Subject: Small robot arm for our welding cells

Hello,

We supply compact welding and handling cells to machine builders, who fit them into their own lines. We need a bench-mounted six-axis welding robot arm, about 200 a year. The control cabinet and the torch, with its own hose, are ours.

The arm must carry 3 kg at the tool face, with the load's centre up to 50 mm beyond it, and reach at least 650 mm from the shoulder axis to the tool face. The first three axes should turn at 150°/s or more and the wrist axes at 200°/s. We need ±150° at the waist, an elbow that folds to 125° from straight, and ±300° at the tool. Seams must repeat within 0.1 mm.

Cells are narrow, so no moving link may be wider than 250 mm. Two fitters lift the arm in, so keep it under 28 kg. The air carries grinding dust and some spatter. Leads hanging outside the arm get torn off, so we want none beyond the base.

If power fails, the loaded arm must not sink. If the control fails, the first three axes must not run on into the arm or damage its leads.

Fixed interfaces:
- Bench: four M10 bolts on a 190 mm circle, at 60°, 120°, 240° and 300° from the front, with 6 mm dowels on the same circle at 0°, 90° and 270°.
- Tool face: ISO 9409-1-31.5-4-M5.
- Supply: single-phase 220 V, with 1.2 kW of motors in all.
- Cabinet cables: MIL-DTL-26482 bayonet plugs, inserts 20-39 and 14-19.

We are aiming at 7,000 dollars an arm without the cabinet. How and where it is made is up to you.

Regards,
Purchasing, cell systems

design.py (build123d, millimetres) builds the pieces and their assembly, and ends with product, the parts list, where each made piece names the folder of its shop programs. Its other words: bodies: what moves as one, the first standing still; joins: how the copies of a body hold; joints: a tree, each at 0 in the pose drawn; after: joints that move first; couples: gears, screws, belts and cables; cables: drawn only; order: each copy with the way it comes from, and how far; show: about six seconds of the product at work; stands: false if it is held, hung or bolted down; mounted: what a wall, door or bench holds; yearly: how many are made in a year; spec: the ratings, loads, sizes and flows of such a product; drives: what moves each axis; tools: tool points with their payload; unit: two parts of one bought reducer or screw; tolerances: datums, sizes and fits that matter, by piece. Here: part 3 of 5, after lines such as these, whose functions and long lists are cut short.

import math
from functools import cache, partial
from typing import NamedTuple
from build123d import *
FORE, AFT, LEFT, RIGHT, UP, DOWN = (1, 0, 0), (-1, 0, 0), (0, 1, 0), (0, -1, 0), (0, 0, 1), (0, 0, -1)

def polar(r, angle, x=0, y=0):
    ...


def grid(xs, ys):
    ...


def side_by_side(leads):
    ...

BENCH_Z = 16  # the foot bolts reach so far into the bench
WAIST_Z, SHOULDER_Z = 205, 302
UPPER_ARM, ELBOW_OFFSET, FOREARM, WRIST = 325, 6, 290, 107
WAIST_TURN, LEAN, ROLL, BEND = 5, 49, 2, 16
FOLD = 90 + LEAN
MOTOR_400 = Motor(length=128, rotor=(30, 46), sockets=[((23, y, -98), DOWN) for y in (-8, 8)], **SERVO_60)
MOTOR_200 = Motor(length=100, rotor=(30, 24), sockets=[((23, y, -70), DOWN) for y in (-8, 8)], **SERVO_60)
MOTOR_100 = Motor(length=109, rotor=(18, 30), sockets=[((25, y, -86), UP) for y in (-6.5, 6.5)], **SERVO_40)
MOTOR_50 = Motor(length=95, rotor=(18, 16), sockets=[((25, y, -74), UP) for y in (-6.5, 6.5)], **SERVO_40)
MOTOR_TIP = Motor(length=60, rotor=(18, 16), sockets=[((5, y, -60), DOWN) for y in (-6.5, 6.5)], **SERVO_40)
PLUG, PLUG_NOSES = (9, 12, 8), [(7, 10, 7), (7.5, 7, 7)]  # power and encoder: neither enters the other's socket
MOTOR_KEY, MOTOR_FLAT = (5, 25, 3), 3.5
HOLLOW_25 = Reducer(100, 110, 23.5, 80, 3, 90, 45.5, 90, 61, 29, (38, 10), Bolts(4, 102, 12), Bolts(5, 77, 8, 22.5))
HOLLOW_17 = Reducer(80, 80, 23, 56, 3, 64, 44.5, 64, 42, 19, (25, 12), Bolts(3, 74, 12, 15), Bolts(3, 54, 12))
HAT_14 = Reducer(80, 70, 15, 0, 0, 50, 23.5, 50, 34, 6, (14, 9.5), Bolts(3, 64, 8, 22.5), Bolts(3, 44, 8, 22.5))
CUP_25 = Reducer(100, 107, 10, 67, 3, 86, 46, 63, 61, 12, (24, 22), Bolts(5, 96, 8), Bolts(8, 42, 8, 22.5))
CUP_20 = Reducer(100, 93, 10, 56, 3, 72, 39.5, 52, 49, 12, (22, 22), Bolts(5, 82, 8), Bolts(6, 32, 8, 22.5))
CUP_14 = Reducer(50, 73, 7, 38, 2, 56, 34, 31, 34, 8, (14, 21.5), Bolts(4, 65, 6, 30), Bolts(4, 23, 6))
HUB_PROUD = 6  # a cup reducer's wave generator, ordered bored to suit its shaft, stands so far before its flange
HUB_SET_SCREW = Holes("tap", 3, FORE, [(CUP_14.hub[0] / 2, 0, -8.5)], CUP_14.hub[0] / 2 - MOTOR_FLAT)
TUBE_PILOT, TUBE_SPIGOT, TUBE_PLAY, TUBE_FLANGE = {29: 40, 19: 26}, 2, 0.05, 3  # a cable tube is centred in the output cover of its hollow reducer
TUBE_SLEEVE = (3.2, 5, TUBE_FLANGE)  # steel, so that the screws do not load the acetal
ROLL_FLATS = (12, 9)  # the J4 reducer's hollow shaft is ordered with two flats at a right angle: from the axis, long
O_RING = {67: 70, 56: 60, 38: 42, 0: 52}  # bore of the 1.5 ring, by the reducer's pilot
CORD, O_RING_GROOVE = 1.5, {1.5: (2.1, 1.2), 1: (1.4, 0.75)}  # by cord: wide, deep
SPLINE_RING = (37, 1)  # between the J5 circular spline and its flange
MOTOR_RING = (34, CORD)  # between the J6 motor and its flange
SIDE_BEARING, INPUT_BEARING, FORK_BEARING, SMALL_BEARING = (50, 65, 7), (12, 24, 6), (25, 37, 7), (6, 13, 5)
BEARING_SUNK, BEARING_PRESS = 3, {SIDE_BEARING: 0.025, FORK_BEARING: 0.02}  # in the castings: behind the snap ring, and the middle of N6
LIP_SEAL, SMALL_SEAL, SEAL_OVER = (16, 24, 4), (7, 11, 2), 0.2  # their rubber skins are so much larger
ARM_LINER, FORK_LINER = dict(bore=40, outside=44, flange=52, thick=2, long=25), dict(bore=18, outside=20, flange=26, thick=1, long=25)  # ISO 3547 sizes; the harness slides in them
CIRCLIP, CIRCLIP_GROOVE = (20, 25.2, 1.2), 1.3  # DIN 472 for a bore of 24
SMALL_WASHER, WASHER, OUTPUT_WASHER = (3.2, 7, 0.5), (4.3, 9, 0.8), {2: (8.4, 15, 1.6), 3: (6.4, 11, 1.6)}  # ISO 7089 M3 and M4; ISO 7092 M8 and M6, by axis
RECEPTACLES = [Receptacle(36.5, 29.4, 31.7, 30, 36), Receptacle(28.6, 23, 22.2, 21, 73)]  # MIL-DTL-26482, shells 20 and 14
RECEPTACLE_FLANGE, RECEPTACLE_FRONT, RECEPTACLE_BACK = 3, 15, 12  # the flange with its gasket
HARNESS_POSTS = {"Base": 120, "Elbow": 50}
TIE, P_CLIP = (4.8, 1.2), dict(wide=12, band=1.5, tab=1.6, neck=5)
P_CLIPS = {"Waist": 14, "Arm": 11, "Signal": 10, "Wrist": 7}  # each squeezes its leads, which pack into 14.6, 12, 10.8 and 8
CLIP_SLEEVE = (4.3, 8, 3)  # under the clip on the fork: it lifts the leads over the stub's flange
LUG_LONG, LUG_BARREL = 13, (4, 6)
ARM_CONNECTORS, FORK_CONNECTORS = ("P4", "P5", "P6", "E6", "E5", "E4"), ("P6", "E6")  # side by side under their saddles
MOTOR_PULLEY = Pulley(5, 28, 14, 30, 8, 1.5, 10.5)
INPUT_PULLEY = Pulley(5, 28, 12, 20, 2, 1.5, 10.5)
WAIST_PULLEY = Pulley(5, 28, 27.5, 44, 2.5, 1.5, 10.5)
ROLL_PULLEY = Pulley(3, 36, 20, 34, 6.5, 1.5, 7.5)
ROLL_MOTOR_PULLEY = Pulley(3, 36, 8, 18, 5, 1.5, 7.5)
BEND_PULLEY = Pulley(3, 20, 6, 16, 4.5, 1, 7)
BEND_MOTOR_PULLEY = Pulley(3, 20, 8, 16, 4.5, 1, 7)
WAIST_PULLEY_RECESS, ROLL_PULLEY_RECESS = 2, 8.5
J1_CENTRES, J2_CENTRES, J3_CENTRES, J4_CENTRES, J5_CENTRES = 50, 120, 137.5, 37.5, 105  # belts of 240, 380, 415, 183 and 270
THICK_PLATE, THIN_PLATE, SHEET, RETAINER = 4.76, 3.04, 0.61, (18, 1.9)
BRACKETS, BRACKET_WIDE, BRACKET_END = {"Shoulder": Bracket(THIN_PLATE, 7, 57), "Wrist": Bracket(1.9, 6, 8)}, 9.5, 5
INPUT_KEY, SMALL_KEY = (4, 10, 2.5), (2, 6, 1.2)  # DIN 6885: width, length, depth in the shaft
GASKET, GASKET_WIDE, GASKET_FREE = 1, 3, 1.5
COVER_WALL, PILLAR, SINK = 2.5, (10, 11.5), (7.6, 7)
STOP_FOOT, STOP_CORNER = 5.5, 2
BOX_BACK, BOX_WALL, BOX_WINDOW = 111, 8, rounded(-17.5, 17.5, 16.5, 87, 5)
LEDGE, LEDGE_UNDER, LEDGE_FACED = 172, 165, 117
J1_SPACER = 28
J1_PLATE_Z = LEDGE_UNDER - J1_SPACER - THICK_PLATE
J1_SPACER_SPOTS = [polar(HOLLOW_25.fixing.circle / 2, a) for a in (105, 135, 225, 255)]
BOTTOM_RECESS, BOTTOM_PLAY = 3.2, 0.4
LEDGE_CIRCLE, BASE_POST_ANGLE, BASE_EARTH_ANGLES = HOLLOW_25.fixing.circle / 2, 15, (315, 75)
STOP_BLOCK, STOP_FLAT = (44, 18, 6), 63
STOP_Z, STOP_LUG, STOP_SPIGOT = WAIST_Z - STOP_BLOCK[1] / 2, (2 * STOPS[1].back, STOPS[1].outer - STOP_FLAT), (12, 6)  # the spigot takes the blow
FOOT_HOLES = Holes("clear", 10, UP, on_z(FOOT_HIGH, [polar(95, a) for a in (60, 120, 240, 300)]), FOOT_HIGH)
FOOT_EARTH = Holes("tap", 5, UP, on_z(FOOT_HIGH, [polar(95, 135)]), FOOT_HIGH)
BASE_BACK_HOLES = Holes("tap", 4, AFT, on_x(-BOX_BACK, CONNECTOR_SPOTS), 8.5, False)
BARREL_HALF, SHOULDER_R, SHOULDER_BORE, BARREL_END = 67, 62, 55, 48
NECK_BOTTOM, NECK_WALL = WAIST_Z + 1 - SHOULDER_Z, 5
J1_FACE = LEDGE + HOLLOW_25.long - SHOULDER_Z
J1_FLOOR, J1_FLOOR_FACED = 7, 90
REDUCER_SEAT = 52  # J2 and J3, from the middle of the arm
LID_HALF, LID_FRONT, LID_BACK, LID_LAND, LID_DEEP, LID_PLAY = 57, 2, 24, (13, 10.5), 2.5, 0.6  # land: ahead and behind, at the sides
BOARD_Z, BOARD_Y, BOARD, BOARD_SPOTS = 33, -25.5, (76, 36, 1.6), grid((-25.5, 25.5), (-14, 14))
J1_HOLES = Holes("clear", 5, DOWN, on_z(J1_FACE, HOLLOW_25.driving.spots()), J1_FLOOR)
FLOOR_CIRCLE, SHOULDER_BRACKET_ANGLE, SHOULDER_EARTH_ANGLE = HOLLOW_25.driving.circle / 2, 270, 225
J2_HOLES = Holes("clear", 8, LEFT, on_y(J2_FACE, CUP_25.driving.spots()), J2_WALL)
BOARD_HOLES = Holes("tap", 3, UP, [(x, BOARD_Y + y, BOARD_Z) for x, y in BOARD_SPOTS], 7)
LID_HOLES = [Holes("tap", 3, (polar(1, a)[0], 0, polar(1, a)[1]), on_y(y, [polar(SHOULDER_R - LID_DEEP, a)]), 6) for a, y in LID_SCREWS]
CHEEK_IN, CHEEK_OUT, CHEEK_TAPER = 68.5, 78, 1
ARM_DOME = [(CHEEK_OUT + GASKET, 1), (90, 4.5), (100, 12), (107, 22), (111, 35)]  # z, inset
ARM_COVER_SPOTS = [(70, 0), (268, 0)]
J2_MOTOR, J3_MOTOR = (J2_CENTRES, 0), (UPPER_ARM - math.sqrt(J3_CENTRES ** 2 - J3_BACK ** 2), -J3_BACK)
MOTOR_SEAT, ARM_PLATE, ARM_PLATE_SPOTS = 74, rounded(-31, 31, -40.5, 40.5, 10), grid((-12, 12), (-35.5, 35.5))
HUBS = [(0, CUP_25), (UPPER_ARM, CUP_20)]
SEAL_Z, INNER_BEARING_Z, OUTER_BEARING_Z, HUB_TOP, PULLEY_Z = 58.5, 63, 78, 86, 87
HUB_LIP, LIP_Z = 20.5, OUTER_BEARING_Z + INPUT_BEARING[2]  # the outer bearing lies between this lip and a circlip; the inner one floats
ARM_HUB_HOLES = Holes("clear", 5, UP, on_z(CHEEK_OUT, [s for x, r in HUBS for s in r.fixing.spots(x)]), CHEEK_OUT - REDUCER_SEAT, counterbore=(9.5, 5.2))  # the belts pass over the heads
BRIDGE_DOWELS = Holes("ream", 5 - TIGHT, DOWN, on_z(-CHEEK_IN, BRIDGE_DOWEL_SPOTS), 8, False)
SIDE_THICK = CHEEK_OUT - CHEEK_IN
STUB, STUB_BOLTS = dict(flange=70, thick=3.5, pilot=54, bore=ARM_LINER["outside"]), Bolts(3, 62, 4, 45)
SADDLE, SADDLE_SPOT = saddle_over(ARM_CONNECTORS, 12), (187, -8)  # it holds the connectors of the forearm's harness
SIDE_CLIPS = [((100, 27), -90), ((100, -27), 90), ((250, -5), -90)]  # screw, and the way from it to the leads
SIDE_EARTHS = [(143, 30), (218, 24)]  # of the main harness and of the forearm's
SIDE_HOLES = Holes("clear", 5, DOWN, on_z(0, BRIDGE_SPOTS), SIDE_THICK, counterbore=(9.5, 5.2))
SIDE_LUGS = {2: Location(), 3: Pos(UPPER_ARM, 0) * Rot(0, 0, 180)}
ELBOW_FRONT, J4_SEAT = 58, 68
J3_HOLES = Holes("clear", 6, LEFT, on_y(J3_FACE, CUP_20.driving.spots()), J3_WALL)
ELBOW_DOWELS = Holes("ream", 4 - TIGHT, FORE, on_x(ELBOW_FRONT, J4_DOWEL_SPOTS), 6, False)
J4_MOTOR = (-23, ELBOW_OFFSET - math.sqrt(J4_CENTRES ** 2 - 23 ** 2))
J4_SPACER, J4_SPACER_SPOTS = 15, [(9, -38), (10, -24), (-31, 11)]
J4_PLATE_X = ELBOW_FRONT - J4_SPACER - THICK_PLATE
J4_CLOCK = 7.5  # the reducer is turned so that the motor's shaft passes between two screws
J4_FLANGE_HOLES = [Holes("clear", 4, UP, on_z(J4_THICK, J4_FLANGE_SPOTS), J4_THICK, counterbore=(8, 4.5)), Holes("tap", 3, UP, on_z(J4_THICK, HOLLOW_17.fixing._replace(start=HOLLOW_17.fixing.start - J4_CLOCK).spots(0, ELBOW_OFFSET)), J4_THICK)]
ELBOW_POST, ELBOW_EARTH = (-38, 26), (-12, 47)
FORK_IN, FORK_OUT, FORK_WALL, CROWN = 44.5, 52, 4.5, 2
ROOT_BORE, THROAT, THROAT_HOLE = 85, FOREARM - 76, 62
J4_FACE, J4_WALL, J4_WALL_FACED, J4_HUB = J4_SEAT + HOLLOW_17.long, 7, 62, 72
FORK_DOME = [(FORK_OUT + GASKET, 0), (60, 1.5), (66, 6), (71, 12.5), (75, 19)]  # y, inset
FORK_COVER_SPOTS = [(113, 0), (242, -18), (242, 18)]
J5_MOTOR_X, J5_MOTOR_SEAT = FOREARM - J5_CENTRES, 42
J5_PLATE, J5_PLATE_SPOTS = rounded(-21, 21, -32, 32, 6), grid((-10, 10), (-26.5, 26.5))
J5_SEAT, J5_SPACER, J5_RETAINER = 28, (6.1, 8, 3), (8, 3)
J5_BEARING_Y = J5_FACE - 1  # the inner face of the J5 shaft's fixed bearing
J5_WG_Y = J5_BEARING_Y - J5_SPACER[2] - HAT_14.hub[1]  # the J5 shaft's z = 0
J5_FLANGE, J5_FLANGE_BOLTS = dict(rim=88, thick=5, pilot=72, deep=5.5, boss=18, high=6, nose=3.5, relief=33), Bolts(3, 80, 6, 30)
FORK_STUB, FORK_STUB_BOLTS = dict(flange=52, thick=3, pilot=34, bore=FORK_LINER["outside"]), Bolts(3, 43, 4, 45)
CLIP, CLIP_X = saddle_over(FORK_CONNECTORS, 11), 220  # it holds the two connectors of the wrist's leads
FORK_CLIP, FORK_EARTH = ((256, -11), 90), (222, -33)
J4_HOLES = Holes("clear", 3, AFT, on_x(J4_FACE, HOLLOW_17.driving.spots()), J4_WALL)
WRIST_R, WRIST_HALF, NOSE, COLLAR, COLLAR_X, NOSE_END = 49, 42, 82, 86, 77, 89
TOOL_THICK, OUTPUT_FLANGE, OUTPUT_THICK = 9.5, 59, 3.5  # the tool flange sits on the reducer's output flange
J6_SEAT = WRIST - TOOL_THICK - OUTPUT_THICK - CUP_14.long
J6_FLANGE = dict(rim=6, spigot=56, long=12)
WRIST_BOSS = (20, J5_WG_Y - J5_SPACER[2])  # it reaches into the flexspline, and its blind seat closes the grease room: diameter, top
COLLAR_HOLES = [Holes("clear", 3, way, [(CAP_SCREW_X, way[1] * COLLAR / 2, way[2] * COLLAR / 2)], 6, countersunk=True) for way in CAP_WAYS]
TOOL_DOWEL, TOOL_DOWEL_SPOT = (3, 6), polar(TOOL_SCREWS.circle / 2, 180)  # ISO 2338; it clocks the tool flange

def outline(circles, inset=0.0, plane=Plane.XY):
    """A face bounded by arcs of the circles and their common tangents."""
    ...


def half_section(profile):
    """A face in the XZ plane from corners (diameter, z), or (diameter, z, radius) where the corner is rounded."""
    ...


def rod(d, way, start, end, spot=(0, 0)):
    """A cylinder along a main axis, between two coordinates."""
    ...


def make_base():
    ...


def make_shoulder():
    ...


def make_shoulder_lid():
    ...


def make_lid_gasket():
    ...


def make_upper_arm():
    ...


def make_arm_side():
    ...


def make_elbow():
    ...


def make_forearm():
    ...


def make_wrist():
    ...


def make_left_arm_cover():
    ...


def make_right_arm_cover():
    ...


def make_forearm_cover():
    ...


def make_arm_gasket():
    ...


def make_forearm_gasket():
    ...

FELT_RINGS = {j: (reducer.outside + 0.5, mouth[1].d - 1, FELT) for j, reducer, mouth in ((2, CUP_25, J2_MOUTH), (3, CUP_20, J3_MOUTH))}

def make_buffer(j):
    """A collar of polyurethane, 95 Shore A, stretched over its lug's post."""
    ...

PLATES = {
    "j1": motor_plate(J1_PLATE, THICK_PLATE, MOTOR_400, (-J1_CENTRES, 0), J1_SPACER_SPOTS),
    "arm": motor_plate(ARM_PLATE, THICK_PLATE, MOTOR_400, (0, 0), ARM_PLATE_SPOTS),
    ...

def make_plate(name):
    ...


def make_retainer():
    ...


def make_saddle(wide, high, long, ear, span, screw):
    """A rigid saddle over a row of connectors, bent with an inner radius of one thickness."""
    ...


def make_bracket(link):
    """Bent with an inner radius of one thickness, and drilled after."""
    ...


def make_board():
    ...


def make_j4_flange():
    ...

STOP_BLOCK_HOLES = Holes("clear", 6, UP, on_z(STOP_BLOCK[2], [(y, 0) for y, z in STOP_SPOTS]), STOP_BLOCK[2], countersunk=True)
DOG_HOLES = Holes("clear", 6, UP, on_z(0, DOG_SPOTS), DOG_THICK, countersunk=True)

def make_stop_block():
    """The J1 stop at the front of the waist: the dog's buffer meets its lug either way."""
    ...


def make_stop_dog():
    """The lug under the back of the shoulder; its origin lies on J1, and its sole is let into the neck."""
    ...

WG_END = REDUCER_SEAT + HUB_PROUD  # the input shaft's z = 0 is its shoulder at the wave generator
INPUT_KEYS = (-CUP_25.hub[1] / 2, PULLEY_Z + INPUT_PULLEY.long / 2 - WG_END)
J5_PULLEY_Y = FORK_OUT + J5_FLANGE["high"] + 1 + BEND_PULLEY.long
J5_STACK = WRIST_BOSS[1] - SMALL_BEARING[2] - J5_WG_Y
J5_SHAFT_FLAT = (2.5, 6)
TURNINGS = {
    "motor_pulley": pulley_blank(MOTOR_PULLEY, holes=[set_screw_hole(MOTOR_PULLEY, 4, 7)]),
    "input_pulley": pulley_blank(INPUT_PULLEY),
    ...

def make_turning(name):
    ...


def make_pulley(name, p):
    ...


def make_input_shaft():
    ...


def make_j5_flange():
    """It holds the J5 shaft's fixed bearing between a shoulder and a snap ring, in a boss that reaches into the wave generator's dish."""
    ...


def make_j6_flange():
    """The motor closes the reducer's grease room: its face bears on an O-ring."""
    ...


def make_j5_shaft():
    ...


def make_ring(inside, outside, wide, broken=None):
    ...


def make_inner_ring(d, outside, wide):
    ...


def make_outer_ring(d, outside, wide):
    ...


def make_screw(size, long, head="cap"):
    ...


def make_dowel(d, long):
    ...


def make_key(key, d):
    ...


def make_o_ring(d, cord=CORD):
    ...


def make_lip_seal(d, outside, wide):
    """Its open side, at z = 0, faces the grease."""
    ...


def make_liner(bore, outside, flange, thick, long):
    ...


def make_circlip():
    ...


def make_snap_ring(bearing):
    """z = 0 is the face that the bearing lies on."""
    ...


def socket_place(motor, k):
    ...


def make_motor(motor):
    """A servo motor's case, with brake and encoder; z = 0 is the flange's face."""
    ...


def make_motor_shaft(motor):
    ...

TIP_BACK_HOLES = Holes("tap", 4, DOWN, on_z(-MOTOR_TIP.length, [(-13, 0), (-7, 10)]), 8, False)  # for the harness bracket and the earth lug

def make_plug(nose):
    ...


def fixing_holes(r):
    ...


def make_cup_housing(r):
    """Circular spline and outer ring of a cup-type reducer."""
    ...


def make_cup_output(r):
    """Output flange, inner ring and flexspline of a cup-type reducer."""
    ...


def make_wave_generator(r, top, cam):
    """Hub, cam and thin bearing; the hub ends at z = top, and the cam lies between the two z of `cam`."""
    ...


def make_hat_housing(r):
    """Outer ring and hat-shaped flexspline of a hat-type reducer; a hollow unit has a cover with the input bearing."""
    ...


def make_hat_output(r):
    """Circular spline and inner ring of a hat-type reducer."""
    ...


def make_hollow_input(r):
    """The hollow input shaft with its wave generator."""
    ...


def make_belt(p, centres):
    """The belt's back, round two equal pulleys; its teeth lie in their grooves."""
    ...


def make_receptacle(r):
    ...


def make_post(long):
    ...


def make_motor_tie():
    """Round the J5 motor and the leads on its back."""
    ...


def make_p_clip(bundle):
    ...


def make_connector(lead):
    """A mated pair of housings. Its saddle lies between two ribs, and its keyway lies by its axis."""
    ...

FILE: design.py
def make_earth_lug():
    d, long = LUG_BARREL
    with BuildPart() as lug:
        extrude(outline([(0, 0, 4), (LUG_LONG - long + 1, 0, 1.5)]), WASHER[2], dir=UP)
        Hole(WASHER[0] / 2)
        add(rod(d, FORE, LUG_LONG - long, LUG_LONG, (0, d / 2 + 0.1)))
    return lug.solid()


def make_throat_plug():
    """Its shank is squeezed in the cast hole, and its bead springs out behind the wall."""
    d, wall = THROAT_HOLE + 0.6, FORK_WALL + 1
    with BuildPart() as plug:
        revolve(half_section([(0, 2), (d + 6, 2), (d + 7, 0), (d, 0), (d, -wall), (d + 2, -wall), (d - 1, -wall - 1.5), (d - 5, -wall - 1.5), (d - 5, 0), (0, 0)]), Axis.Z)
    return plug.solid()


# ---------------------------------------------------------------- where the links stand


def place(frame, at, z=UP, x=None):
    return frame * Plane(at, x_dir=x or (LEFT if z[0] else FORE), z_dir=z).location


def point(frame, at=(0, 0, 0)):
    return [round(v, 4) for v in (frame * Pos(*at)).position]


def way(frame, direction=UP):
    return [round(v, 6) for v in (frame * Pos(*direction)).position - frame.position]


def inward(frame, r, angle, z, out):
    """A place on a circle, with its x toward the centre."""
    return place(frame, (*polar(r, angle), z), out, (*polar(-1, angle), 0))


def on_cheek(spot, angle):
    """A place on the outer face of the fork's right cheek."""
    x, z = polar(1, angle)
    return place(AT_FOREARM, (spot[0], -FORK_OUT, spot[1]), RIGHT, (x, 0, z))


def on_bracket(link, face, layer, side):
    """A P-clip whose tab lies on a face of a bracket's upright, or on another tab there. Its loop lies beside the upright, which keeps it from turning."""
    sizes = BRACKETS[link]
    x = sizes.reach + sizes.thick / 2 + face[0] * (sizes.thick / 2 + layer * P_CLIP["tab"])
    return place(AT_BRACKETS[link], (x, 0, sizes.high), (-face[0], 0, 0), side)


def in_a_row(at, leads):
    """The connectors under a saddle."""
    return {lead: at * Pos(0, (side_by_side(leads[:k]) - side_by_side(leads[k + 1:])) / 2) for k, lead in enumerate(leads)}


def lugs(at, *angles):
    """Ring terminals, stacked on one screw."""
    return [at * Pos(0, 0, k * WASHER[2]) * Rot(0, 0, angle) for k, angle in enumerate(angles)]


WORLD = Pos(0, 0, BENCH_Z) * Rot(0, 0, -90)  # the arm reaches toward -y
AT_BASE = WORLD * Rot(0, 0, -WAIST_TURN)
AT_SHOULDER = WORLD * Pos(0, 0, SHOULDER_Z)
AT_ARM = AT_SHOULDER * Rot(0, -90 - LEAN, 0) * Rot(-90, 0, 0)
AT_SIDE = AT_ARM * Pos(0, 0, -CHEEK_OUT)
AT_ELBOW = AT_SHOULDER * Rot(0, -90 - LEAN, 0) * Pos(UPPER_ARM, 0, 0) * Rot(0, FOLD, 0)
AT_FOREARM = AT_ELBOW * Pos(0, 0, ELBOW_OFFSET) * Rot(-ROLL, 0, 0)
AT_WRIST = AT_FOREARM * Pos(FOREARM, 0, 0) * Rot(0, BEND, 0)

AT_CONNECTORS = place(AT_BASE, (-BOX_BACK, 0, 0), AFT, RIGHT)
AT_RECEPTACLES = [AT_CONNECTORS * Pos(0, r.high, THIN_PLATE) for r in RECEPTACLES]
AT_DOG = place(AT_SHOULDER, (0, 0, NECK_BOTTOM), DOWN, AFT)
AT_BOTTOM = AT_BASE * Pos(0, 0, BOTTOM_RECESS - THIN_PLATE)
AT_STOP = place(AT_BASE, (STOP_FLAT, 0, STOP_Z), FORE)
AT_BOARD = AT_SHOULDER * Pos(0, BOARD_Y, BOARD_Z)
AT_J4_FLANGE = place(AT_ELBOW, (ELBOW_FRONT, 0, 0), FORE)
AT_J5_FLANGE = place(AT_FOREARM, (FOREARM, FORK_OUT, 0), LEFT)
AT_J6_FLANGE = place(AT_WRIST, (J6_SEAT, 0, 0), FORE)
AT_CAP = place(AT_WRIST, (NOSE_END, 0, 0), FORE)
AT_TOOL = place(AT_WRIST, (WRIST - TOOL_THICK, 0, 0), FORE)
AT_OUTPUT_FLANGE = AT_TOOL * Pos(0, 0, -OUTPUT_THICK)
AT_FORK_STUB = place(AT_FOREARM, (FOREARM, -FORK_OUT, 0), RIGHT)
AT_STUBS = [place(AT_SIDE, (x, 0, STUB["thick"]), DOWN) for x, r in HUBS]
AT_SADDLE = place(AT_SIDE, (*SADDLE_SPOT, 0), DOWN)
AT_CLIP = place(AT_FOREARM, (CLIP_X, -FORK_OUT, 0), RIGHT)
AT_ARM_COVERS = [AT_ARM * Pos(0, 0, CHEEK_OUT), place(AT_SIDE, (0, 0, 0), DOWN)]
AT_FORK_COVERS = [place(AT_FOREARM, (0, side[1] * FORK_OUT, 0), side) for side in (LEFT, RIGHT)]
AT_TUBES = {1: AT_SHOULDER * Pos(0, 0, J1_FACE), 4: place(AT_FOREARM, (J4_FACE, 0, 0), FORE)}
AT_SIDE_BEARINGS = [place(frame, (0, BEARING_SUNK - BARREL_HALF, 0), LEFT) for frame in (AT_SHOULDER, AT_ELBOW)]
AT_FORK_BEARING = place(AT_WRIST, (0, BEARING_SUNK - WRIST_HALF, 0), LEFT)
AT_SMALL_BEARINGS = [place(AT_FOREARM, (FOREARM, y, 0), LEFT) for y in (WRIST_BOSS[1] - SMALL_BEARING[2], J5_BEARING_Y)]
AT_INPUT_BEARINGS = [AT_ARM * Pos(x, 0, z) for x, r in HUBS for z in (INNER_BEARING_Z, OUTER_BEARING_Z)]

# Each reducer's fixed part and its output, by axis.
REDUCERS = {1: HOLLOW_25, 2: CUP_25, 3: CUP_20, 4: HOLLOW_17, 5: HAT_14, 6: CUP_14}
AT_REDUCER = {1: place(AT_BASE, (0, 0, LEDGE), DOWN), 2: AT_ARM * Pos(0, 0, REDUCER_SEAT), 3: AT_ARM * Pos(UPPER_ARM, 0, REDUCER_SEAT),
              4: place(AT_ELBOW, (J4_SEAT, 0, ELBOW_OFFSET), AFT) * Rot(0, 0, J4_CLOCK), 5: place(AT_WRIST, (0, J5_SEAT, 0), RIGHT), 6: place(AT_WRIST, (J6_SEAT, 0, 0), AFT)}
AT_OUTPUT = {1: place(AT_SHOULDER, (0, 0, LEDGE - SHOULDER_Z), DOWN), 2: place(AT_SHOULDER, (0, REDUCER_SEAT, 0), LEFT), 3: place(AT_ELBOW, (0, REDUCER_SEAT, 0), LEFT),
             4: place(AT_FOREARM, (J4_SEAT, 0, 0), AFT), 5: place(AT_FOREARM, (FOREARM, J5_SEAT, 0), RIGHT), 6: AT_REDUCER[6]}
MOTORS = {1: MOTOR_400, 2: MOTOR_400, 3: MOTOR_200, 4: MOTOR_100, 5: MOTOR_50, 6: MOTOR_TIP}
AT_MOTOR = {1: AT_BASE * Pos(-J1_CENTRES, 0, J1_PLATE_Z), 2: AT_ARM * Pos(*J2_MOTOR, MOTOR_SEAT), 3: place(AT_ARM, (*J3_MOTOR, MOTOR_SEAT), UP, AFT),
            4: place(AT_ELBOW, (J4_PLATE_X, *J4_MOTOR), FORE, UP), 5: place(AT_FOREARM, (J5_MOTOR_X, J5_MOTOR_SEAT, 0), LEFT, AFT), 6: AT_J6_FLANGE * Pos(0, 0, -J6_FLANGE["long"])}
AT_SHAFT = {2: AT_ARM * Pos(0, 0, WG_END), 3: AT_ARM * Pos(UPPER_ARM, 0, WG_END), 5: place(AT_FOREARM, (FOREARM, J5_WG_Y, 0), LEFT)}
INPUT_PULLEYS = {1: WAIST_PULLEY, 2: INPUT_PULLEY, 3: INPUT_PULLEY, 4: ROLL_PULLEY, 5: BEND_PULLEY}
MOTOR_PULLEYS = {1: MOTOR_PULLEY, 2: MOTOR_PULLEY, 3: MOTOR_PULLEY, 4: ROLL_MOTOR_PULLEY, 5: BEND_MOTOR_PULLEY}
AT_PULLEY = {1: AT_REDUCER[1] * Pos(0, 0, HOLLOW_25.hub[1] - WAIST_PULLEY_RECESS), **{j: place(AT_ARM, (x, 0, PULLEY_Z + INPUT_PULLEY.long), DOWN) for j, (x, r) in enumerate(HUBS, 2)},
             4: AT_REDUCER[4] * Pos(0, 0, HOLLOW_17.hub[1] - ROLL_PULLEY_RECESS), 5: place(AT_FOREARM, (FOREARM, J5_PULLEY_Y, 0), RIGHT)}
AT_BUFFERS = {1: AT_DOG * Pos(0, 0, STOP_FOOT), **{j: AT_SIDE * at * Pos(0, 0, SIDE_THICK + STOP_FOOT) for j, at in SIDE_LUGS.items()}}
AT_FELTS = {j: place(AT_ARM, (x, 0, CHEEK_IN), DOWN) for j, (x, r) in enumerate(HUBS, 2)}

# What holds the harness: each lead has a clip or a tie on both sides of each joint that it crosses.
AT_POSTS = {"Base": inward(AT_BASE, LEDGE_CIRCLE, BASE_POST_ANGLE, LEDGE_UNDER, DOWN), "Elbow": place(AT_J4_FLANGE, (*ELBOW_POST, 0), DOWN, RIGHT)}
POST_TOPS = {link: at * Pos(0, 0, HARNESS_POSTS[link]) for link, at in AT_POSTS.items()}
AT_BRACKETS = {"Shoulder": inward(AT_SHOULDER, FLOOR_CIRCLE, SHOULDER_BRACKET_ANGLE, J1_FACE + J1_FLOOR, UP), "Wrist": place(AT_MOTOR[6], TIP_BACK_HOLES.mouths[0], DOWN, (*polar(1, -70), 0))}
AT_SIDE_CLIPS = [place(AT_SIDE, (*spot, 0), DOWN, (*polar(1, angle), 0)) for spot, angle in SIDE_CLIPS]
AT_P_CLIPS = {"Waist": [POST_TOPS["Base"], on_bracket("Shoulder", AFT, 1, RIGHT)], "Arm": [*AT_SIDE_CLIPS[::2], POST_TOPS["Elbow"]],
              "Signal": [on_bracket("Shoulder", AFT, 2, LEFT), AT_SIDE_CLIPS[1]], "Wrist": [on_cheek(*FORK_CLIP) * Pos(0, 0, CLIP_SLEEVE[2]), on_bracket("Wrist", FORE, 1, LEFT)]}
AT_TIE = AT_MOTOR[5] * Pos(0, 0, -50)
AT_ARM_CONNECTORS, AT_FORK_CONNECTORS = in_a_row(AT_SADDLE, ARM_CONNECTORS), in_a_row(AT_CLIP, FORK_CONNECTORS)
EARTH_LUGS = {"Frame": lugs(inward(AT_BASE, LEDGE_CIRCLE, BASE_EARTH_ANGLES[0], LEDGE_UNDER, DOWN), 45), "Base": lugs(inward(AT_BASE, LEDGE_CIRCLE, BASE_EARTH_ANGLES[1], LEDGE_UNDER, DOWN), -45),
              "Shoulder": lugs(inward(AT_SHOULDER, FLOOR_CIRCLE, SHOULDER_EARTH_ANGLE, J1_FACE + J1_FLOOR, UP), 30, -30), "Arm": lugs(place(AT_SIDE, (*SIDE_EARTHS[0], 0), DOWN), 180),
              "Branch": lugs(place(AT_SIDE, (*SIDE_EARTHS[1], 0), DOWN), 105, 55), "Elbow": lugs(place(AT_J4_FLANGE, (*ELBOW_EARTH, 0), DOWN), 135),
              "Forearm": lugs(on_cheek(FORK_EARTH, 0), 170, 0), "Wrist": lugs(place(AT_MOTOR[6], TIP_BACK_HOLES.mouths[1], DOWN), -90)}


def belt_middle(j):
    return AT_PULLEY[j] * Pos(0, 0, INPUT_PULLEYS[j].middle)


def at_motor_pulley(j):
    """In line with the reducer's pulley and turned against it, so that the belt runs between their two flanges."""
    high, middle = (AT_MOTOR[j].inverse() * belt_middle(j)).position.Z, MOTOR_PULLEYS[j].middle
    alike = Vector(way(AT_MOTOR[j])).dot(Vector(way(AT_PULLEY[j]))) > 0
    return place(AT_MOTOR[j], (0, 0, high + middle), DOWN) if alike else AT_MOTOR[j] * Pos(0, 0, high - middle)


def at_belt(j):
    motor = (belt_middle(j).inverse() * AT_MOTOR[j]).position
    return belt_middle(j) * Rot(0, 0, math.degrees(math.atan2(motor.Y, motor.X)))


# ---------------------------------------------------------------- screws


def heads(frame, holes, lift=0.0):
    """Where the heads bear, `lift` above the mouths of a pattern."""
    sink = holes.counterbore[1] if holes.counterbore else 0
    return [frame * Plane(Vector(at) + Vector(holes.out) * (lift - sink), z_dir=holes.out).location for at in holes.mouths]


def behind(frame, holes):
    """Heads that bear on the far side of a pattern of through holes."""
    return [frame * Plane(Vector(at) - Vector(holes.out) * holes.depth, z_dir=-Vector(holes.out)).location for at in holes.mouths]


def spots_at(frame, spots, z, out=UP):
    return [place(frame, (x, y, z), out) for x, y in spots]


def motor_heads(j):
    return spots_at(AT_MOTOR[j], MOTORS[j].bolts.spots(), -MOTORS[j].flange, DOWN)


def set_screw(frame, name, floor, long):
    return [place(frame, (holes.out[0] * (floor + long), holes.out[1] * (floor + long), holes.mouths[0][2]), holes.out) for holes in TURNINGS[name].holes]


def lifted(places, by):
    return [at * Pos(0, 0, by) for at in places]


WASHERS = {
    1: spots_at(AT_BASE, J1_SPACER_SPOTS, J1_PLATE_Z, DOWN), 2: spots_at(AT_MOTOR[2], ARM_PLATE_SPOTS, THICK_PLATE), 3: spots_at(AT_MOTOR[3], ARM_PLATE_SPOTS, THICK_PLATE),
    4: spots_at(AT_J4_FLANGE, J4_SPACER_SPOTS, J4_PLATE_X - ELBOW_FRONT, DOWN), 5: spots_at(AT_MOTOR[5], J5_PLATE_SPOTS, THICK_PLATE)}
RETAINERS = {j: [place(AT_SHAFT[j], (0, 0, -CUP_25.hub[1]), DOWN), place(AT_PULLEY[j], (0, 0, 0), DOWN)] for j in (2, 3)}
AT_J5_RETAINER, AT_J6_HUB_END = place(AT_SHAFT[5], (0, 0, J5_STACK), DOWN), place(AT_REDUCER[6], (0, 0, HUB_PROUD - CUP_14.hub[1]), DOWN)
TUBE_WASHERS = {j: heads(at, TURNINGS[f"j{j}_tube"].holes[0]) for j, at in AT_TUBES.items()}
FOOT_WASHER = (10.5, 20, 2)  # ISO 7089 M10
FOOT_WASHERS = heads(AT_BASE, FOOT_HOLES)
OUTPUT_WASHERS = {2: behind(AT_SHOULDER, J2_HOLES), 3: behind(AT_ELBOW, J3_HOLES)}
AT_EARTH_WASHER, EARTH_WASHER = heads(AT_BASE, FOOT_EARTH)[0], (5.3, 10, 1)  # ISO 7089 M5


class Screws(NamedTuple):
    body: str
    size: int
    long: int
    places: list
    head: str = "cap"


# Screws in reducers and motors are grade 12.9 and, like those that turn, set with thread lock. They are tightened for the casting that they go into or bear on, not for their grade:
# Washers on tension, tube and output screws are held captive on them.
SCREWS = {
    "Foot bolt": Screws("base", 10, 30, lifted(FOOT_WASHERS, FOOT_WASHER[2])),
    "Bottom screw": Screws("base", 3, 8, heads(AT_BOTTOM, PLATES["bottom"].holes[0]), "sunk"),
    "Connector plate screw": Screws("base", 4, 10, heads(AT_BASE, BASE_BACK_HOLES, THIN_PLATE)),
    "Receptacle screw": Screws("base", 3, 6, heads(AT_CONNECTORS, PLATES["connector"].holes[0], RECEPTACLE_FLANGE)),
    "Earth screw": Screws("base", 4, 6, lifted(EARTH_LUGS["Frame"] + EARTH_LUGS["Base"], WASHER[2])),
    "Outside earth screw": Screws("base", 5, 12, lifted([AT_EARTH_WASHER], EARTH_WASHER[2])),
    "Base clip screw": Screws("base", 4, 8, lifted(AT_P_CLIPS["Waist"][:1], P_CLIP["tab"])),
    "Stop block screw": Screws("base", 6, 14, heads(AT_STOP, STOP_BLOCK_HOLES), "sunk"),
    "J1 reducer screw": Screws("base", 4, 30, behind(AT_REDUCER[1], fixing_holes(HOLLOW_25))),
    "J1 motor screw": Screws("base", 5, 12, motor_heads(1)),
    "J1 tension screw": Screws("base", 4, 12, lifted(WASHERS[1], WASHER[2])),
    "J1 pulley screw, thread lock": Screws("J1 input", 3, 20, heads(AT_PULLEY[1], TURNINGS["waist_pulley"].holes[0])),
    "J1 set screw, thread lock": Screws("J1 rotor", 4, 6, set_screw(at_motor_pulley(1), "motor_pulley", 9, 6), "set"),
    "J1 tube screw": Screws("shoulder", 3, 8, lifted(TUBE_WASHERS[1], SMALL_WASHER[2])),
    "J1 output screw": Screws("shoulder", 5, 14, behind(AT_SHOULDER, J1_HOLES)),
    **{f"{link} earth screw": Screws(body, 4, 8 if link != "Wrist" else 6, lifted(EARTH_LUGS[link][-1:], WASHER[2]))
       for link, body in (("Shoulder", "shoulder"), ("Arm", "upper arm"), ("Branch", "upper arm"), ("Elbow", "elbow"), ("Forearm", "forearm"), ("Wrist", "wrist"))},
    "Shoulder bracket screw": Screws("shoulder", 4, 8, lifted([AT_BRACKETS["Shoulder"]], BRACKETS["Shoulder"].thick)),
    "Shoulder clip screw": Screws("shoulder", 4, 8, [place(AT_P_CLIPS["Signal"][0], (0, 0, 0), DOWN)]),
    "Stop dog screw": Screws("shoulder", 6, 12, heads(AT_DOG, DOG_HOLES), "sunk"),
    "J2 output screw": Screws("shoulder", 8, 20, lifted(OUTPUT_WASHERS[2], OUTPUT_WASHER[2][2])),
    "Board screw": Screws("shoulder", 3, 8, heads(AT_SHOULDER, BOARD_HOLES, BOARD[2])),
    "Lid screw": Screws("shoulder", 3, 8, [at for holes in LID_HOLES for at in heads(AT_SHOULDER, holes, LID_DEEP + GASKET)], "sunk"),
    "J2 reducer screw": Screws("upper arm", 5, 30, heads(AT_ARM, ARM_HUB_HOLES)[:CUP_25.fixing.count]),
    "J3 reducer screw": Screws("upper arm", 5, 30, heads(AT_ARM, ARM_HUB_HOLES)[CUP_25.fixing.count:]),
    **{f"J{j} motor screw": Screws("upper arm", 5, 12, motor_heads(j)) for j in (2, 3)},
    **{f"J{j} tension screw": Screws("upper arm", 4, 12, lifted(WASHERS[j], WASHER[2])) for j in (2, 3)},
    **{f"J{j} set screw, thread lock": Screws(f"J{j} rotor", 4, 6, set_screw(at_motor_pulley(j), "motor_pulley", 9, 6), "set") for j in (2, 3)},
    **{f"J{j} retainer screw, thread lock": Screws(f"J{j} input", 4, 10, lifted(RETAINERS[j], RETAINER[1])) for j in (2, 3)},
    "Side plate screw": Screws("upper arm", 5, 14, heads(AT_SIDE, SIDE_HOLES)),
    "Stub screw": Screws("upper arm", 3, 8, [at for frame in AT_STUBS for at in heads(frame, TURNINGS["arm_stub"].holes[0])], "sunk"),
    "Saddle screw": Screws("upper arm", 4, 8, spots_at(AT_SADDLE, grid([0], (-SADDLE["span"] / 2, SADDLE["span"] / 2)), SHEET)),
    "Arm clip screw": Screws("upper arm", 4, 8, lifted(AT_SIDE_CLIPS, P_CLIP["tab"])),
    "Left cover screw": Screws("upper arm", 4, 35, spots_at(AT_ARM_COVERS[0], ARM_COVER_SPOTS, ARM_DOME[-1][0] - CHEEK_OUT - SINK[1])),
    "Right cover screw": Screws("upper arm", 4, 35, spots_at(AT_ARM_COVERS[1], ARM_COVER_SPOTS, ARM_DOME[-1][0] - CHEEK_OUT - SINK[1])),
    "J3 output screw": Screws("elbow", 6, 16, lifted(OUTPUT_WASHERS[3], OUTPUT_WASHER[3][2])),
    "Elbow clip screw": Screws("elbow", 4, 8, lifted(AT_P_CLIPS["Arm"][2:], P_CLIP["tab"])),
    "J4 flange screw": Screws("elbow", 4, 12, heads(AT_J4_FLANGE, J4_FLANGE_HOLES[0])),
    "J4 reducer screw": Screws("elbow", 3, 30, behind(AT_REDUCER[4], fixing_holes(HOLLOW_17))),
    "J4 motor screw": Screws("elbow", 4, 10, motor_heads(4)),
    "J4 tension screw": Screws("elbow", 4, 12, lifted(WASHERS[4], WASHER[2])),

    "J4 set screw, thread lock": Screws("J4 rotor", 3, 5, set_screw(at_motor_pulley(4), "roll_motor_pulley", MOTOR_FLAT, 5), "set"),
    "J4 input set screw, thread lock": Screws("J4 input", 3, 5, set_screw(AT_PULLEY[4], "roll_pulley", ROLL_FLATS[0], 5), "set"),
    "J4 tube screw": Screws("forearm", 3, 8, lifted(TUBE_WASHERS[4], SMALL_WASHER[2])),
    "J4 output screw": Screws("forearm", 3, 12, behind(AT_FOREARM, J4_HOLES)),
    "J5 motor screw": Screws("forearm", 4, 10, motor_heads(5)),
    "J5 tension screw": Screws("forearm", 4, 12, lifted(WASHERS[5], WASHER[2])),
    "J5 set screw, thread lock": Screws("J5 rotor", 3, 4, set_screw(at_motor_pulley(5), "bend_motor_pulley", MOTOR_FLAT, 4), "set"),
    "J5 input set screw, thread lock": Screws("J5 input", 3, 5, set_screw(AT_PULLEY[5], "bend_pulley", J5_SHAFT_FLAT[0], 5), "set"),
    "J5 retainer screw, thread lock": Screws("J5 input", 3, 8, lifted([AT_J5_RETAINER], J5_RETAINER[1]), "sunk"),
    "J5 flange screw": Screws("forearm", 3, 12, heads(AT_J5_FLANGE, TURNINGS["j5_flange"].holes[0])),
    "J5 output screw, thread lock": Screws("forearm", 3, 8, heads(AT_J5_FLANGE, TURNINGS["j5_flange"].holes[1])),
    "Fork stub screw": Screws("forearm", 3, 10, heads(AT_FORK_STUB, TURNINGS["fork_stub"].holes[0]), "sunk"),
    "Clip screw": Screws("forearm", 3, 6, spots_at(AT_CLIP, grid([0], (-CLIP["span"] / 2, CLIP["span"] / 2)), SHEET)),
    "Fork clip screw": Screws("forearm", 4, 12, lifted(AT_P_CLIPS["Wrist"][:1], P_CLIP["tab"])),
    "Left fork cover screw": Screws("forearm", 4, 22, spots_at(AT_FORK_COVERS[0], FORK_COVER_SPOTS, FORK_DOME[-1][0] - FORK_OUT - SINK[1])),
    "Right fork cover screw": Screws("forearm", 4, 22, spots_at(AT_FORK_COVERS[1], FORK_COVER_SPOTS, FORK_DOME[-1][0] - FORK_OUT - SINK[1])),
    "J5 reducer screw": Screws("wrist", 3, 20, behind(AT_REDUCER[5], fixing_holes(HAT_14))),
    "J6 motor screw": Screws("wrist", 4, 12, motor_heads(6)),
    "J6 reducer screw": Screws("wrist", 4, 20, behind(AT_REDUCER[6], fixing_holes(CUP_14))),
    "J6 retainer screw, thread lock": Screws("J6 rotor", 4, 8, [AT_J6_HUB_END]),
    "J6 set screw, thread lock": Screws("J6 rotor", 3, 4, heads(AT_REDUCER[6], HUB_SET_SCREW, 4 - HUB_SET_SCREW.depth), "set"),
    "Wrist bracket screw": Screws("wrist", 4, 8, lifted([AT_BRACKETS["Wrist"]], BRACKETS["Wrist"].thick)),
    "Wrist clip screw": Screws("wrist", 4, 6, [place(AT_P_CLIPS["Wrist"][1], (0, 0, 0), DOWN)]),
    "Cap screw": Screws("wrist", 3, 12, [at for holes in COLLAR_HOLES for at in heads(AT_WRIST, holes)], "sunk"),
    "J6 output screw, thread lock": Screws("flange", 4, 10, heads(AT_OUTPUT_FLANGE, TURNINGS["output_flange"].holes[0]), "sunk"),
    "Tool flange screw, thread lock": Screws("flange", 3, 6, heads(AT_TOOL, TURNINGS["tool_flange"].holes[-1]), "sunk"),
}


def screws(name):
    row = SCREWS[name]
    return [at * make_screw(row.size, row.long, row.head) for at in row.places]


BRIDGE_DOWEL, FLANGE_DOWEL = (5, 16), (4, 10)  # ISO 2338

if __name__ == "__main__":
    motor_400, shaft_400, plugs = make_motor(MOTOR_400), make_motor_shaft(MOTOR_400), [make_plug(nose) for nose in PLUG_NOSES]
    motor_pulley, input_pulley, input_shaft = make_pulley("motor_pulley", MOTOR_PULLEY), make_pulley("input_pulley", INPUT_PULLEY), make_input_shaft()
    arm_plate, retainer, washer, key, lip_seal = make_plate("arm"), make_retainer(), make_ring(*WASHER), make_key(INPUT_KEY, INPUT_BEARING[0]), make_lip_seal(*LIP_SEAL)
    arm_gasket, forearm_gasket, forearm_cover = make_arm_gasket(), make_forearm_gasket(), make_forearm_cover()
    ring_sink = Pos(0, 0, -O_RING_GROOVE[CORD][1] / 2)
    assembly = Compound(children=[
        AT_BASE * make_base(),  # Base-1
        AT_BOTTOM * make_plate("bottom"),  # Bottom plate-1
        AT_CONNECTORS * make_plate("connector"),  # Connector plate-1
        AT_RECEPTACLES[0] * make_receptacle(RECEPTACLES[0]),  # Power receptacle-1
        AT_RECEPTACLES[1] * make_receptacle(RECEPTACLES[1]),  # Signal receptacle-1
        AT_EARTH_WASHER * make_ring(*EARTH_WASHER),  # Earth washer-1
        *[at * make_ring(*FOOT_WASHER) for at in FOOT_WASHERS],  # Foot washer
        AT_SHOULDER * make_shoulder(),  # Shoulder-1
        AT_SHOULDER * make_shoulder_lid(),  # Shoulder lid-1
        AT_SHOULDER * make_lid_gasket(),  # Lid gasket-1
        AT_BOARD * make_board(),  # Encoder board-1
        AT_ARM * make_upper_arm(),  # Upper arm-1
        AT_SIDE * make_arm_side(),  # Side plate-1
        AT_ARM_COVERS[0] * make_left_arm_cover(),  # Left arm cover-1
        AT_ARM_COVERS[1] * make_right_arm_cover(),  # Right arm cover-1
        *[at * arm_gasket for at in (AT_ARM_COVERS[0], AT_SIDE * Pos(0, 0, -GASKET_FREE))],  # Arm gasket
        *[at * make_turning("arm_stub") for at in AT_STUBS],  # Arm stub
        *[at * Pos(0, 0, STUB["thick"]) * make_liner(**ARM_LINER) for at in AT_STUBS],  # Arm stub liner
        AT_FELTS[2] * make_ring(*FELT_RINGS[2]),  # J2 felt ring-1
        AT_FELTS[3] * make_ring(*FELT_RINGS[3]),  # J3 felt ring-1
        AT_ELBOW * make_elbow(),  # Elbow housing-1
        AT_J4_FLANGE * make_j4_flange(),  # J4 flange-1
        AT_FOREARM * make_forearm(),  # Forearm-1
        *[at * forearm_cover for at in AT_FORK_COVERS],  # Forearm cover
        *[at * forearm_gasket for at in AT_FORK_COVERS],  # Forearm gasket
        place(AT_FOREARM, (THROAT, 0, 0), FORE) * make_throat_plug(),  # Throat plug-1
        AT_J5_FLANGE * make_j5_flange(),  # J5 flange-1
        AT_FORK_STUB * make_turning("fork_stub"),  # Fork stub-1
        AT_FORK_STUB * Pos(0, 0, FORK_STUB["thick"]) * make_liner(**FORK_LINER),  # Fork stub liner-1
        AT_WRIST * make_wrist(),  # Wrist body-1
        AT_J6_FLANGE * make_j6_flange(),  # J6 motor flange-1
        AT_CAP * make_turning("wrist_cap"),  # Wrist cap-1
        AT_OUTPUT_FLANGE * make_turning("output_flange"),  # J6 output flange-1
        AT_TOOL * make_turning("tool_flange"),  # Tool flange-1
        # What holds, parts and earths the harness
        AT_POSTS["Base"] * make_post(HARNESS_POSTS["Base"]),  # Base harness post-1
        AT_POSTS["Elbow"] * make_post(HARNESS_POSTS["Elbow"]),  # Elbow harness post-1
        AT_BRACKETS["Shoulder"] * make_bracket("Shoulder"),  # Shoulder harness bracket-1
        AT_BRACKETS["Wrist"] * make_bracket("Wrist"),  # Wrist harness bracket-1
        *[at * make_p_clip(P_CLIPS["Waist"]) for at in AT_P_CLIPS["Waist"]],  # Waist P-clip
        *[at * make_p_clip(P_CLIPS["Arm"]) for at in AT_P_CLIPS["Arm"]],  # Arm P-clip
        *[at * make_p_clip(P_CLIPS["Signal"]) for at in AT_P_CLIPS["Signal"]],  # Signal P-clip
        *[at * make_p_clip(P_CLIPS["Wrist"]) for at in AT_P_CLIPS["Wrist"]],  # Wrist P-clip
        on_cheek(*FORK_CLIP) * make_ring(*CLIP_SLEEVE),  # Clip sleeve-1
        AT_TIE * make_motor_tie(),  # Forearm cable tie-1
        AT_SADDLE * make_saddle(**SADDLE, screw=4),  # Cable saddle-1
        AT_CLIP * make_saddle(**CLIP, screw=3),  # Cable clip-1
        AT_ARM_CONNECTORS["P4"] * make_connector("P4"),  # J4 power connector-1
        AT_ARM_CONNECTORS["P5"] * make_connector("P5"),  # J5 power connector-1
        *[row["P6"] * make_connector("P6") for row in (AT_ARM_CONNECTORS, AT_FORK_CONNECTORS)],  # J6 power connector
        AT_ARM_CONNECTORS["E4"] * make_connector("E4"),  # J4 encoder connector-1
        AT_ARM_CONNECTORS["E5"] * make_connector("E5"),  # J5 encoder connector-1
        *[row["E6"] * make_connector("E6") for row in (AT_ARM_CONNECTORS, AT_FORK_CONNECTORS)],  # J6 encoder connector
        *[at * make_earth_lug() for places in EARTH_LUGS.values() for at in places],  # Earth lug
        # Motors
        *[AT_MOTOR[j] * motor_400 for j in (1, 2)],  # Motor 400 W
        *[AT_MOTOR[j] * shaft_400 for j in (1, 2)],  # Rotor 400 W
        AT_MOTOR[3] * make_motor(MOTOR_200),  # J3 motor-1
        AT_MOTOR[3] * make_motor_shaft(MOTOR_200),  # J3 rotor-1
        AT_MOTOR[4] * make_motor(MOTOR_100),  # J4 motor-1
        AT_MOTOR[4] * make_motor_shaft(MOTOR_100),  # J4 rotor-1
        AT_MOTOR[5] * make_motor(MOTOR_50),  # J5 motor-1
        AT_MOTOR[5] * make_motor_shaft(MOTOR_50),  # J5 rotor-1
        AT_MOTOR[6] * make_motor(MOTOR_TIP),  # J6 motor-1
        AT_MOTOR[6] * make_motor_shaft(MOTOR_TIP),  # J6 rotor-1
        *[AT_MOTOR[j] * socket_place(MOTORS[j], 0) * plugs[0] for j in MOTORS],  # Power plug
        *[AT_MOTOR[j] * socket_place(MOTORS[j], 1) * plugs[1] for j in MOTORS],  # Encoder plug
        AT_BASE * Pos(0, 0, J1_PLATE_Z) * make_plate("j1"),  # J1 motor plate-1
        *[AT_MOTOR[j] * arm_plate for j in (2, 3)],  # Arm motor plate
        AT_J4_FLANGE * Pos(0, 0, J4_PLATE_X - ELBOW_FRONT) * make_plate("j4"),  # J4 motor plate-1
        AT_MOTOR[5] * make_plate("j5"),  # J5 motor plate-1
        *[at * make_post(J1_SPACER) for at in spots_at(AT_BASE, J1_SPACER_SPOTS, LEDGE_UNDER, DOWN)],  # J1 spacer
        *[at * make_post(J4_SPACER) for at in spots_at(AT_J4_FLANGE, J4_SPACER_SPOTS, 0, DOWN)],  # J4 spacer
        *[at * washer for places in WASHERS.values() for at in places],  # Washer
        # Belt stages
        *[at_motor_pulley(j) * motor_pulley for j in (1, 2, 3)],  # Motor pulley
        at_motor_pulley(4) * make_pulley("roll_motor_pulley", ROLL_MOTOR_PULLEY),  # J4 motor pulley-1
        at_motor_pulley(5) * make_pulley("bend_motor_pulley", BEND_MOTOR_PULLEY),  # J5 motor pulley-1
        AT_PULLEY[1] * make_pulley("waist_pulley", WAIST_PULLEY),  # J1 pulley-1
        *[AT_PULLEY[j] * input_pulley for j in (2, 3)],  # Input pulley
        AT_PULLEY[4] * make_pulley("roll_pulley", ROLL_PULLEY),  # J4 pulley-1
        AT_PULLEY[5] * make_pulley("bend_pulley", BEND_PULLEY),  # J5 pulley-1
        at_belt(1) * make_belt(MOTOR_PULLEY, J1_CENTRES),  # J1 belt-1
        at_belt(2) * make_belt(MOTOR_PULLEY, J2_CENTRES),  # J2 belt-1
        at_belt(3) * make_belt(MOTOR_PULLEY, J3_CENTRES),  # J3 belt-1
        at_belt(4) * make_belt(ROLL_PULLEY, J4_CENTRES),  # J4 belt-1
        at_belt(5) * make_belt(BEND_PULLEY, J5_CENTRES),  # J5 belt-1
        # Reducers
        AT_REDUCER[1] * make_hat_housing(HOLLOW_25),  # J1 flexspline-1
        AT_OUTPUT[1] * make_hat_output(HOLLOW_25),  # J1 circular spline-1
        AT_REDUCER[1] * make_hollow_input(HOLLOW_25),  # J1 wave generator-1
        AT_REDUCER[2] * make_cup_housing(CUP_25),  # J2 circular spline-1
        AT_OUTPUT[2] * make_cup_output(CUP_25),  # J2 flexspline-1
        AT_REDUCER[2] * make_wave_generator(CUP_25, HUB_PROUD, (-8, 1)),  # J2 wave generator-1
        AT_REDUCER[3] * make_cup_housing(CUP_20),  # J3 circular spline-1
        AT_OUTPUT[3] * make_cup_output(CUP_20),  # J3 flexspline-1
        AT_REDUCER[3] * make_wave_generator(CUP_20, HUB_PROUD, (-7, 1)),  # J3 wave generator-1
        AT_REDUCER[4] * make_hat_housing(HOLLOW_17),  # J4 flexspline-1
        AT_OUTPUT[4] * make_hat_output(HOLLOW_17),  # J4 circular spline-1
        AT_REDUCER[4] * make_hollow_input(HOLLOW_17),  # J4 wave generator-1
        AT_REDUCER[5] * make_hat_housing(HAT_14),  # J5 flexspline-1
        AT_OUTPUT[5] * make_hat_output(HAT_14),  # J5 circular spline-1
        AT_OUTPUT[5] * make_wave_generator(HAT_14, J5_SEAT - J5_WG_Y, (-22, -16)),  # J5 wave generator-1
        AT_REDUCER[6] * make_cup_housing(CUP_14),  # J6 circular spline-1
        AT_OUTPUT[6] * make_cup_output(CUP_14),  # J6 flexspline-1
        AT_REDUCER[6] * make_wave_generator(CUP_14, HUB_PROUD, (-5, 1)),  # J6 wave generator-1
        AT_REDUCER[2] * ring_sink * make_o_ring(O_RING[CUP_25.pilot]),  # J2 O-ring-1
        AT_REDUCER[3] * ring_sink * make_o_ring(O_RING[CUP_20.pilot]),  # J3 O-ring-1
        AT_REDUCER[5] * ring_sink * make_o_ring(O_RING[HAT_14.pilot]),  # J5 O-ring-1
        AT_REDUCER[6] * ring_sink * make_o_ring(O_RING[CUP_14.pilot]),  # J6 O-ring-1
        AT_OUTPUT[5] * Pos(0, 0, O_RING_GROOVE[SPLINE_RING[1]][1] / 2 - HAT_14.long) * make_o_ring(*SPLINE_RING),  # J5 flange O-ring-1
        AT_MOTOR[6] * Pos(0, 0, O_RING_GROOVE[CORD][1] / 2) * make_o_ring(*MOTOR_RING),  # J6 motor O-ring-1
        *[at * make_ring(*OUTPUT_WASHER[2]) for at in OUTPUT_WASHERS[2]],  # J2 output washer
        *[at * make_ring(*OUTPUT_WASHER[3]) for at in OUTPUT_WASHERS[3]],  # J3 output washer
        AT_TUBES[1] * make_turning("j1_tube"),  # J1 cable tube-1
        AT_TUBES[4] * make_turning("j4_tube"),  # J4 cable tube-1
        *[at * make_ring(*TUBE_SLEEVE, TUBE_SLEEVE[1]) for places in TUBE_WASHERS.values() for at in lifted(places, -TUBE_FLANGE)],  # Tube sleeve
        *[at * make_ring(*SMALL_WASHER) for at in (*TUBE_WASHERS[1], *TUBE_WASHERS[4])],  # Small washer
        # Input shafts and bearings
        *[AT_SHAFT[j] * input_shaft for j in (2, 3)],  # Input shaft
        *[AT_SHAFT[j] * Pos(0, 0, z) * key for j in (2, 3) for z in INPUT_KEYS],  # Key
        *[at * retainer for places in RETAINERS.values() for at in places],  # Retainer
        *[AT_ARM * Pos(x, 0, SEAL_Z) * lip_seal for x, r in HUBS],  # Lip seal
        *[at * Pos(0, 0, INPUT_BEARING[2]) * make_turning("bearing_spacer") for at in AT_INPUT_BEARINGS[::2]],  # Bearing spacer
        *[AT_ARM * Pos(x, 0, LIP_Z) * make_turning("pulley_spacer") for x, r in HUBS],  # Pulley spacer
        *[at * Pos(0, 0, -CIRCLIP[2]) * make_circlip() for at in AT_INPUT_BEARINGS[1::2]],  # Circlip
        *[at * make_inner_ring(*INPUT_BEARING) for at in AT_INPUT_BEARINGS],  # Input bearing inner ring
        *[at * make_outer_ring(*INPUT_BEARING) for at in AT_INPUT_BEARINGS],  # Input bearing outer ring
        AT_SHAFT[5] * make_j5_shaft(),  # J5 shaft-1
        AT_SHAFT[5] * Pos(0, 0, HAT_14.hub[1] / 2) * make_key(SMALL_KEY, SMALL_BEARING[0]),  # J5 key-1
        *[AT_SHAFT[5] * Pos(0, 0, z) * make_turning("j5_spacer") for z in (-J5_SPACER[2], HAT_14.hub[1])],  # J5 spacer
        AT_J5_RETAINER * make_turning("j5_retainer"),  # J5 retainer-1
        AT_SMALL_BEARINGS[1] * make_snap_ring(SMALL_BEARING),  # J5 snap ring-1
        AT_J5_FLANGE * Pos(0, 0, J5_FLANGE["high"] - SMALL_SEAL[2]) * make_lip_seal(*SMALL_SEAL),  # J5 lip seal-1
        *[at * make_inner_ring(*SMALL_BEARING) for at in AT_SMALL_BEARINGS],  # J5 shaft bearing inner ring
        *[at * make_outer_ring(*SMALL_BEARING) for at in AT_SMALL_BEARINGS],  # J5 shaft bearing outer ring
        *[at * make_inner_ring(*SIDE_BEARING) for at in AT_SIDE_BEARINGS],  # Side bearing inner ring
        *[at * make_outer_ring(*SIDE_BEARING) for at in AT_SIDE_BEARINGS],  # Side bearing outer ring
        AT_FORK_BEARING * make_inner_ring(*FORK_BEARING),  # Fork bearing inner ring-1
        AT_FORK_BEARING * make_outer_ring(*FORK_BEARING),  # Fork bearing outer ring-1
        *[at * make_snap_ring(SIDE_BEARING) for at in AT_SIDE_BEARINGS],  # Side snap ring
        AT_FORK_BEARING * make_snap_ring(FORK_BEARING),  # Fork snap ring-1
        # Dowels and stops
        *[at * make_dowel(*BRIDGE_DOWEL) for at in heads(AT_ARM, BRIDGE_DOWELS, -BRIDGE_DOWELS.depth)],  # Bridge dowel
        *[at * make_dowel(*FLANGE_DOWEL) for at in heads(AT_ELBOW, ELBOW_DOWELS, -ELBOW_DOWELS.depth)],  # Flange dowel
        AT_OUTPUT_FLANGE * Pos(*TOOL_DOWEL_SPOT) * make_dowel(*TOOL_DOWEL),  # Tool flange dowel-1
        AT_STOP * make_stop_block(),  # Stop block-1
        AT_DOG * make_stop_dog(),  # Stop dog-1
        AT_BUFFERS[1] * make_buffer(1),  # J1 buffer-1
        AT_BUFFERS[2] * make_buffer(2),  # J2 buffer-1
        AT_BUFFERS[3] * make_buffer(3),  # J3 buffer-1
        # Screws
        *screws("Foot bolt"),  # Foot bolt
        *screws("Bottom screw"),  # Bottom screw
        *screws("Connector plate screw"),  # Connector plate screw
        *screws("Receptacle screw"),  # Receptacle screw
        *screws("Earth screw"),  # Earth screw
        *screws("Outside earth screw"),  # Outside earth screw
        *screws("Base clip screw"),  # Base clip screw
        *screws("Stop block screw"),  # Stop block screw
        *screws("J1 reducer screw"),  # J1 reducer screw
        *screws("J1 motor screw"),  # J1 motor screw
        *screws("J1 tension screw"),  # J1 tension screw
        *screws("J1 pulley screw, thread lock"),  # J1 pulley screw, thread lock
        *screws("J1 set screw, thread lock"),  # J1 set screw, thread lock
        *screws("J1 tube screw"),  # J1 tube screw
        *screws("J1 output screw"),  # J1 output screw
        *screws("Shoulder earth screw"),  # Shoulder earth screw
        *screws("Shoulder bracket screw"),  # Shoulder bracket screw
        *screws("Shoulder clip screw"),  # Shoulder clip screw
        *screws("Stop dog screw"),  # Stop dog screw
        *screws("J2 output screw"),  # J2 output screw
        *screws("Board screw"),  # Board screw
        *screws("Lid screw"),  # Lid screw
        *screws("J2 reducer screw"),  # J2 reducer screw
        *screws("J3 reducer screw"),  # J3 reducer screw
        *screws("J2 motor screw"),  # J2 motor screw
        *screws("J3 motor screw"),  # J3 motor screw
        *screws("J2 tension screw"),  # J2 tension screw
        *screws("J3 tension screw"),  # J3 tension screw
        *screws("J2 set screw, thread lock"),  # J2 set screw, thread lock
        *screws("J3 set screw, thread lock"),  # J3 set screw, thread lock
        *screws("J2 retainer screw, thread lock"),  # J2 retainer screw, thread lock
        *screws("J3 retainer screw, thread lock"),  # J3 retainer screw, thread lock
        *screws("Side plate screw"),  # Side plate screw
        *screws("Stub screw"),  # Stub screw
        *screws("Saddle screw"),  # Saddle screw
        *screws("Arm clip screw"),  # Arm clip screw
        *screws("Arm earth screw"),  # Arm earth screw
        *screws("Branch earth screw"),  # Branch earth screw
        *screws("Left cover screw"),  # Left cover screw
        *screws("Right cover screw"),  # Right cover screw
        *screws("J3 output screw"),  # J3 output screw
        *screws("Elbow clip screw"),  # Elbow clip screw
        *screws("Elbow earth screw"),  # Elbow earth screw
        *screws("J4 flange screw"),  # J4 flange screw
        *screws("J4 reducer screw"),  # J4 reducer screw
        *screws("J4 motor screw"),  # J4 motor screw
        *screws("J4 tension screw"),  # J4 tension screw
        *screws("J4 set screw, thread lock"),  # J4 set screw, thread lock
        *screws("J4 input set screw, thread lock"),  # J4 input set screw, thread lock
        *screws("J4 tube screw"),  # J4 tube screw
        *screws("J4 output screw"),  # J4 output screw
        *screws("J5 motor screw"),  # J5 motor screw
        *screws("J5 tension screw"),  # J5 tension screw
        *screws("J5 set screw, thread lock"),  # J5 set screw, thread lock
        *screws("J5 input set screw, thread lock"),  # J5 input set screw, thread lock
        *screws("J5 retainer screw, thread lock"),  # J5 retainer screw, thread lock
        *screws("J5 flange screw"),  # J5 flange screw
        *screws("J5 output screw, thread lock"),  # J5 output screw, thread lock
        *screws("Fork stub screw"),  # Fork stub screw
        *screws("Clip screw"),  # Clip screw
        *screws("Fork clip screw"),  # Fork clip screw
        *screws("Forearm earth screw"),  # Forearm earth screw
        *screws("Left fork cover screw"),  # Left fork cover screw
        *screws("Right fork cover screw"),  # Right fork cover screw
        *screws("J5 reducer screw"),  # J5 reducer screw
        *screws("J6 motor screw"),  # J6 motor screw
        *screws("Wrist earth screw"),  # Wrist earth screw
        *screws("Wrist bracket screw"),  # Wrist bracket screw
        *screws("Wrist clip screw"),  # Wrist clip screw
        *screws("J6 reducer screw"),  # J6 reducer screw
        *screws("J6 retainer screw, thread lock"),  # J6 retainer screw, thread lock
        *screws("J6 set screw, thread lock"),  # J6 set screw, thread lock

        *screws("Cap screw"),  # Cap screw
        *screws("J6 output screw, thread lock"),  # J6 output screw, thread lock
        *screws("Tool flange screw, thread lock"),  # Tool flange screw, thread lock
    ])
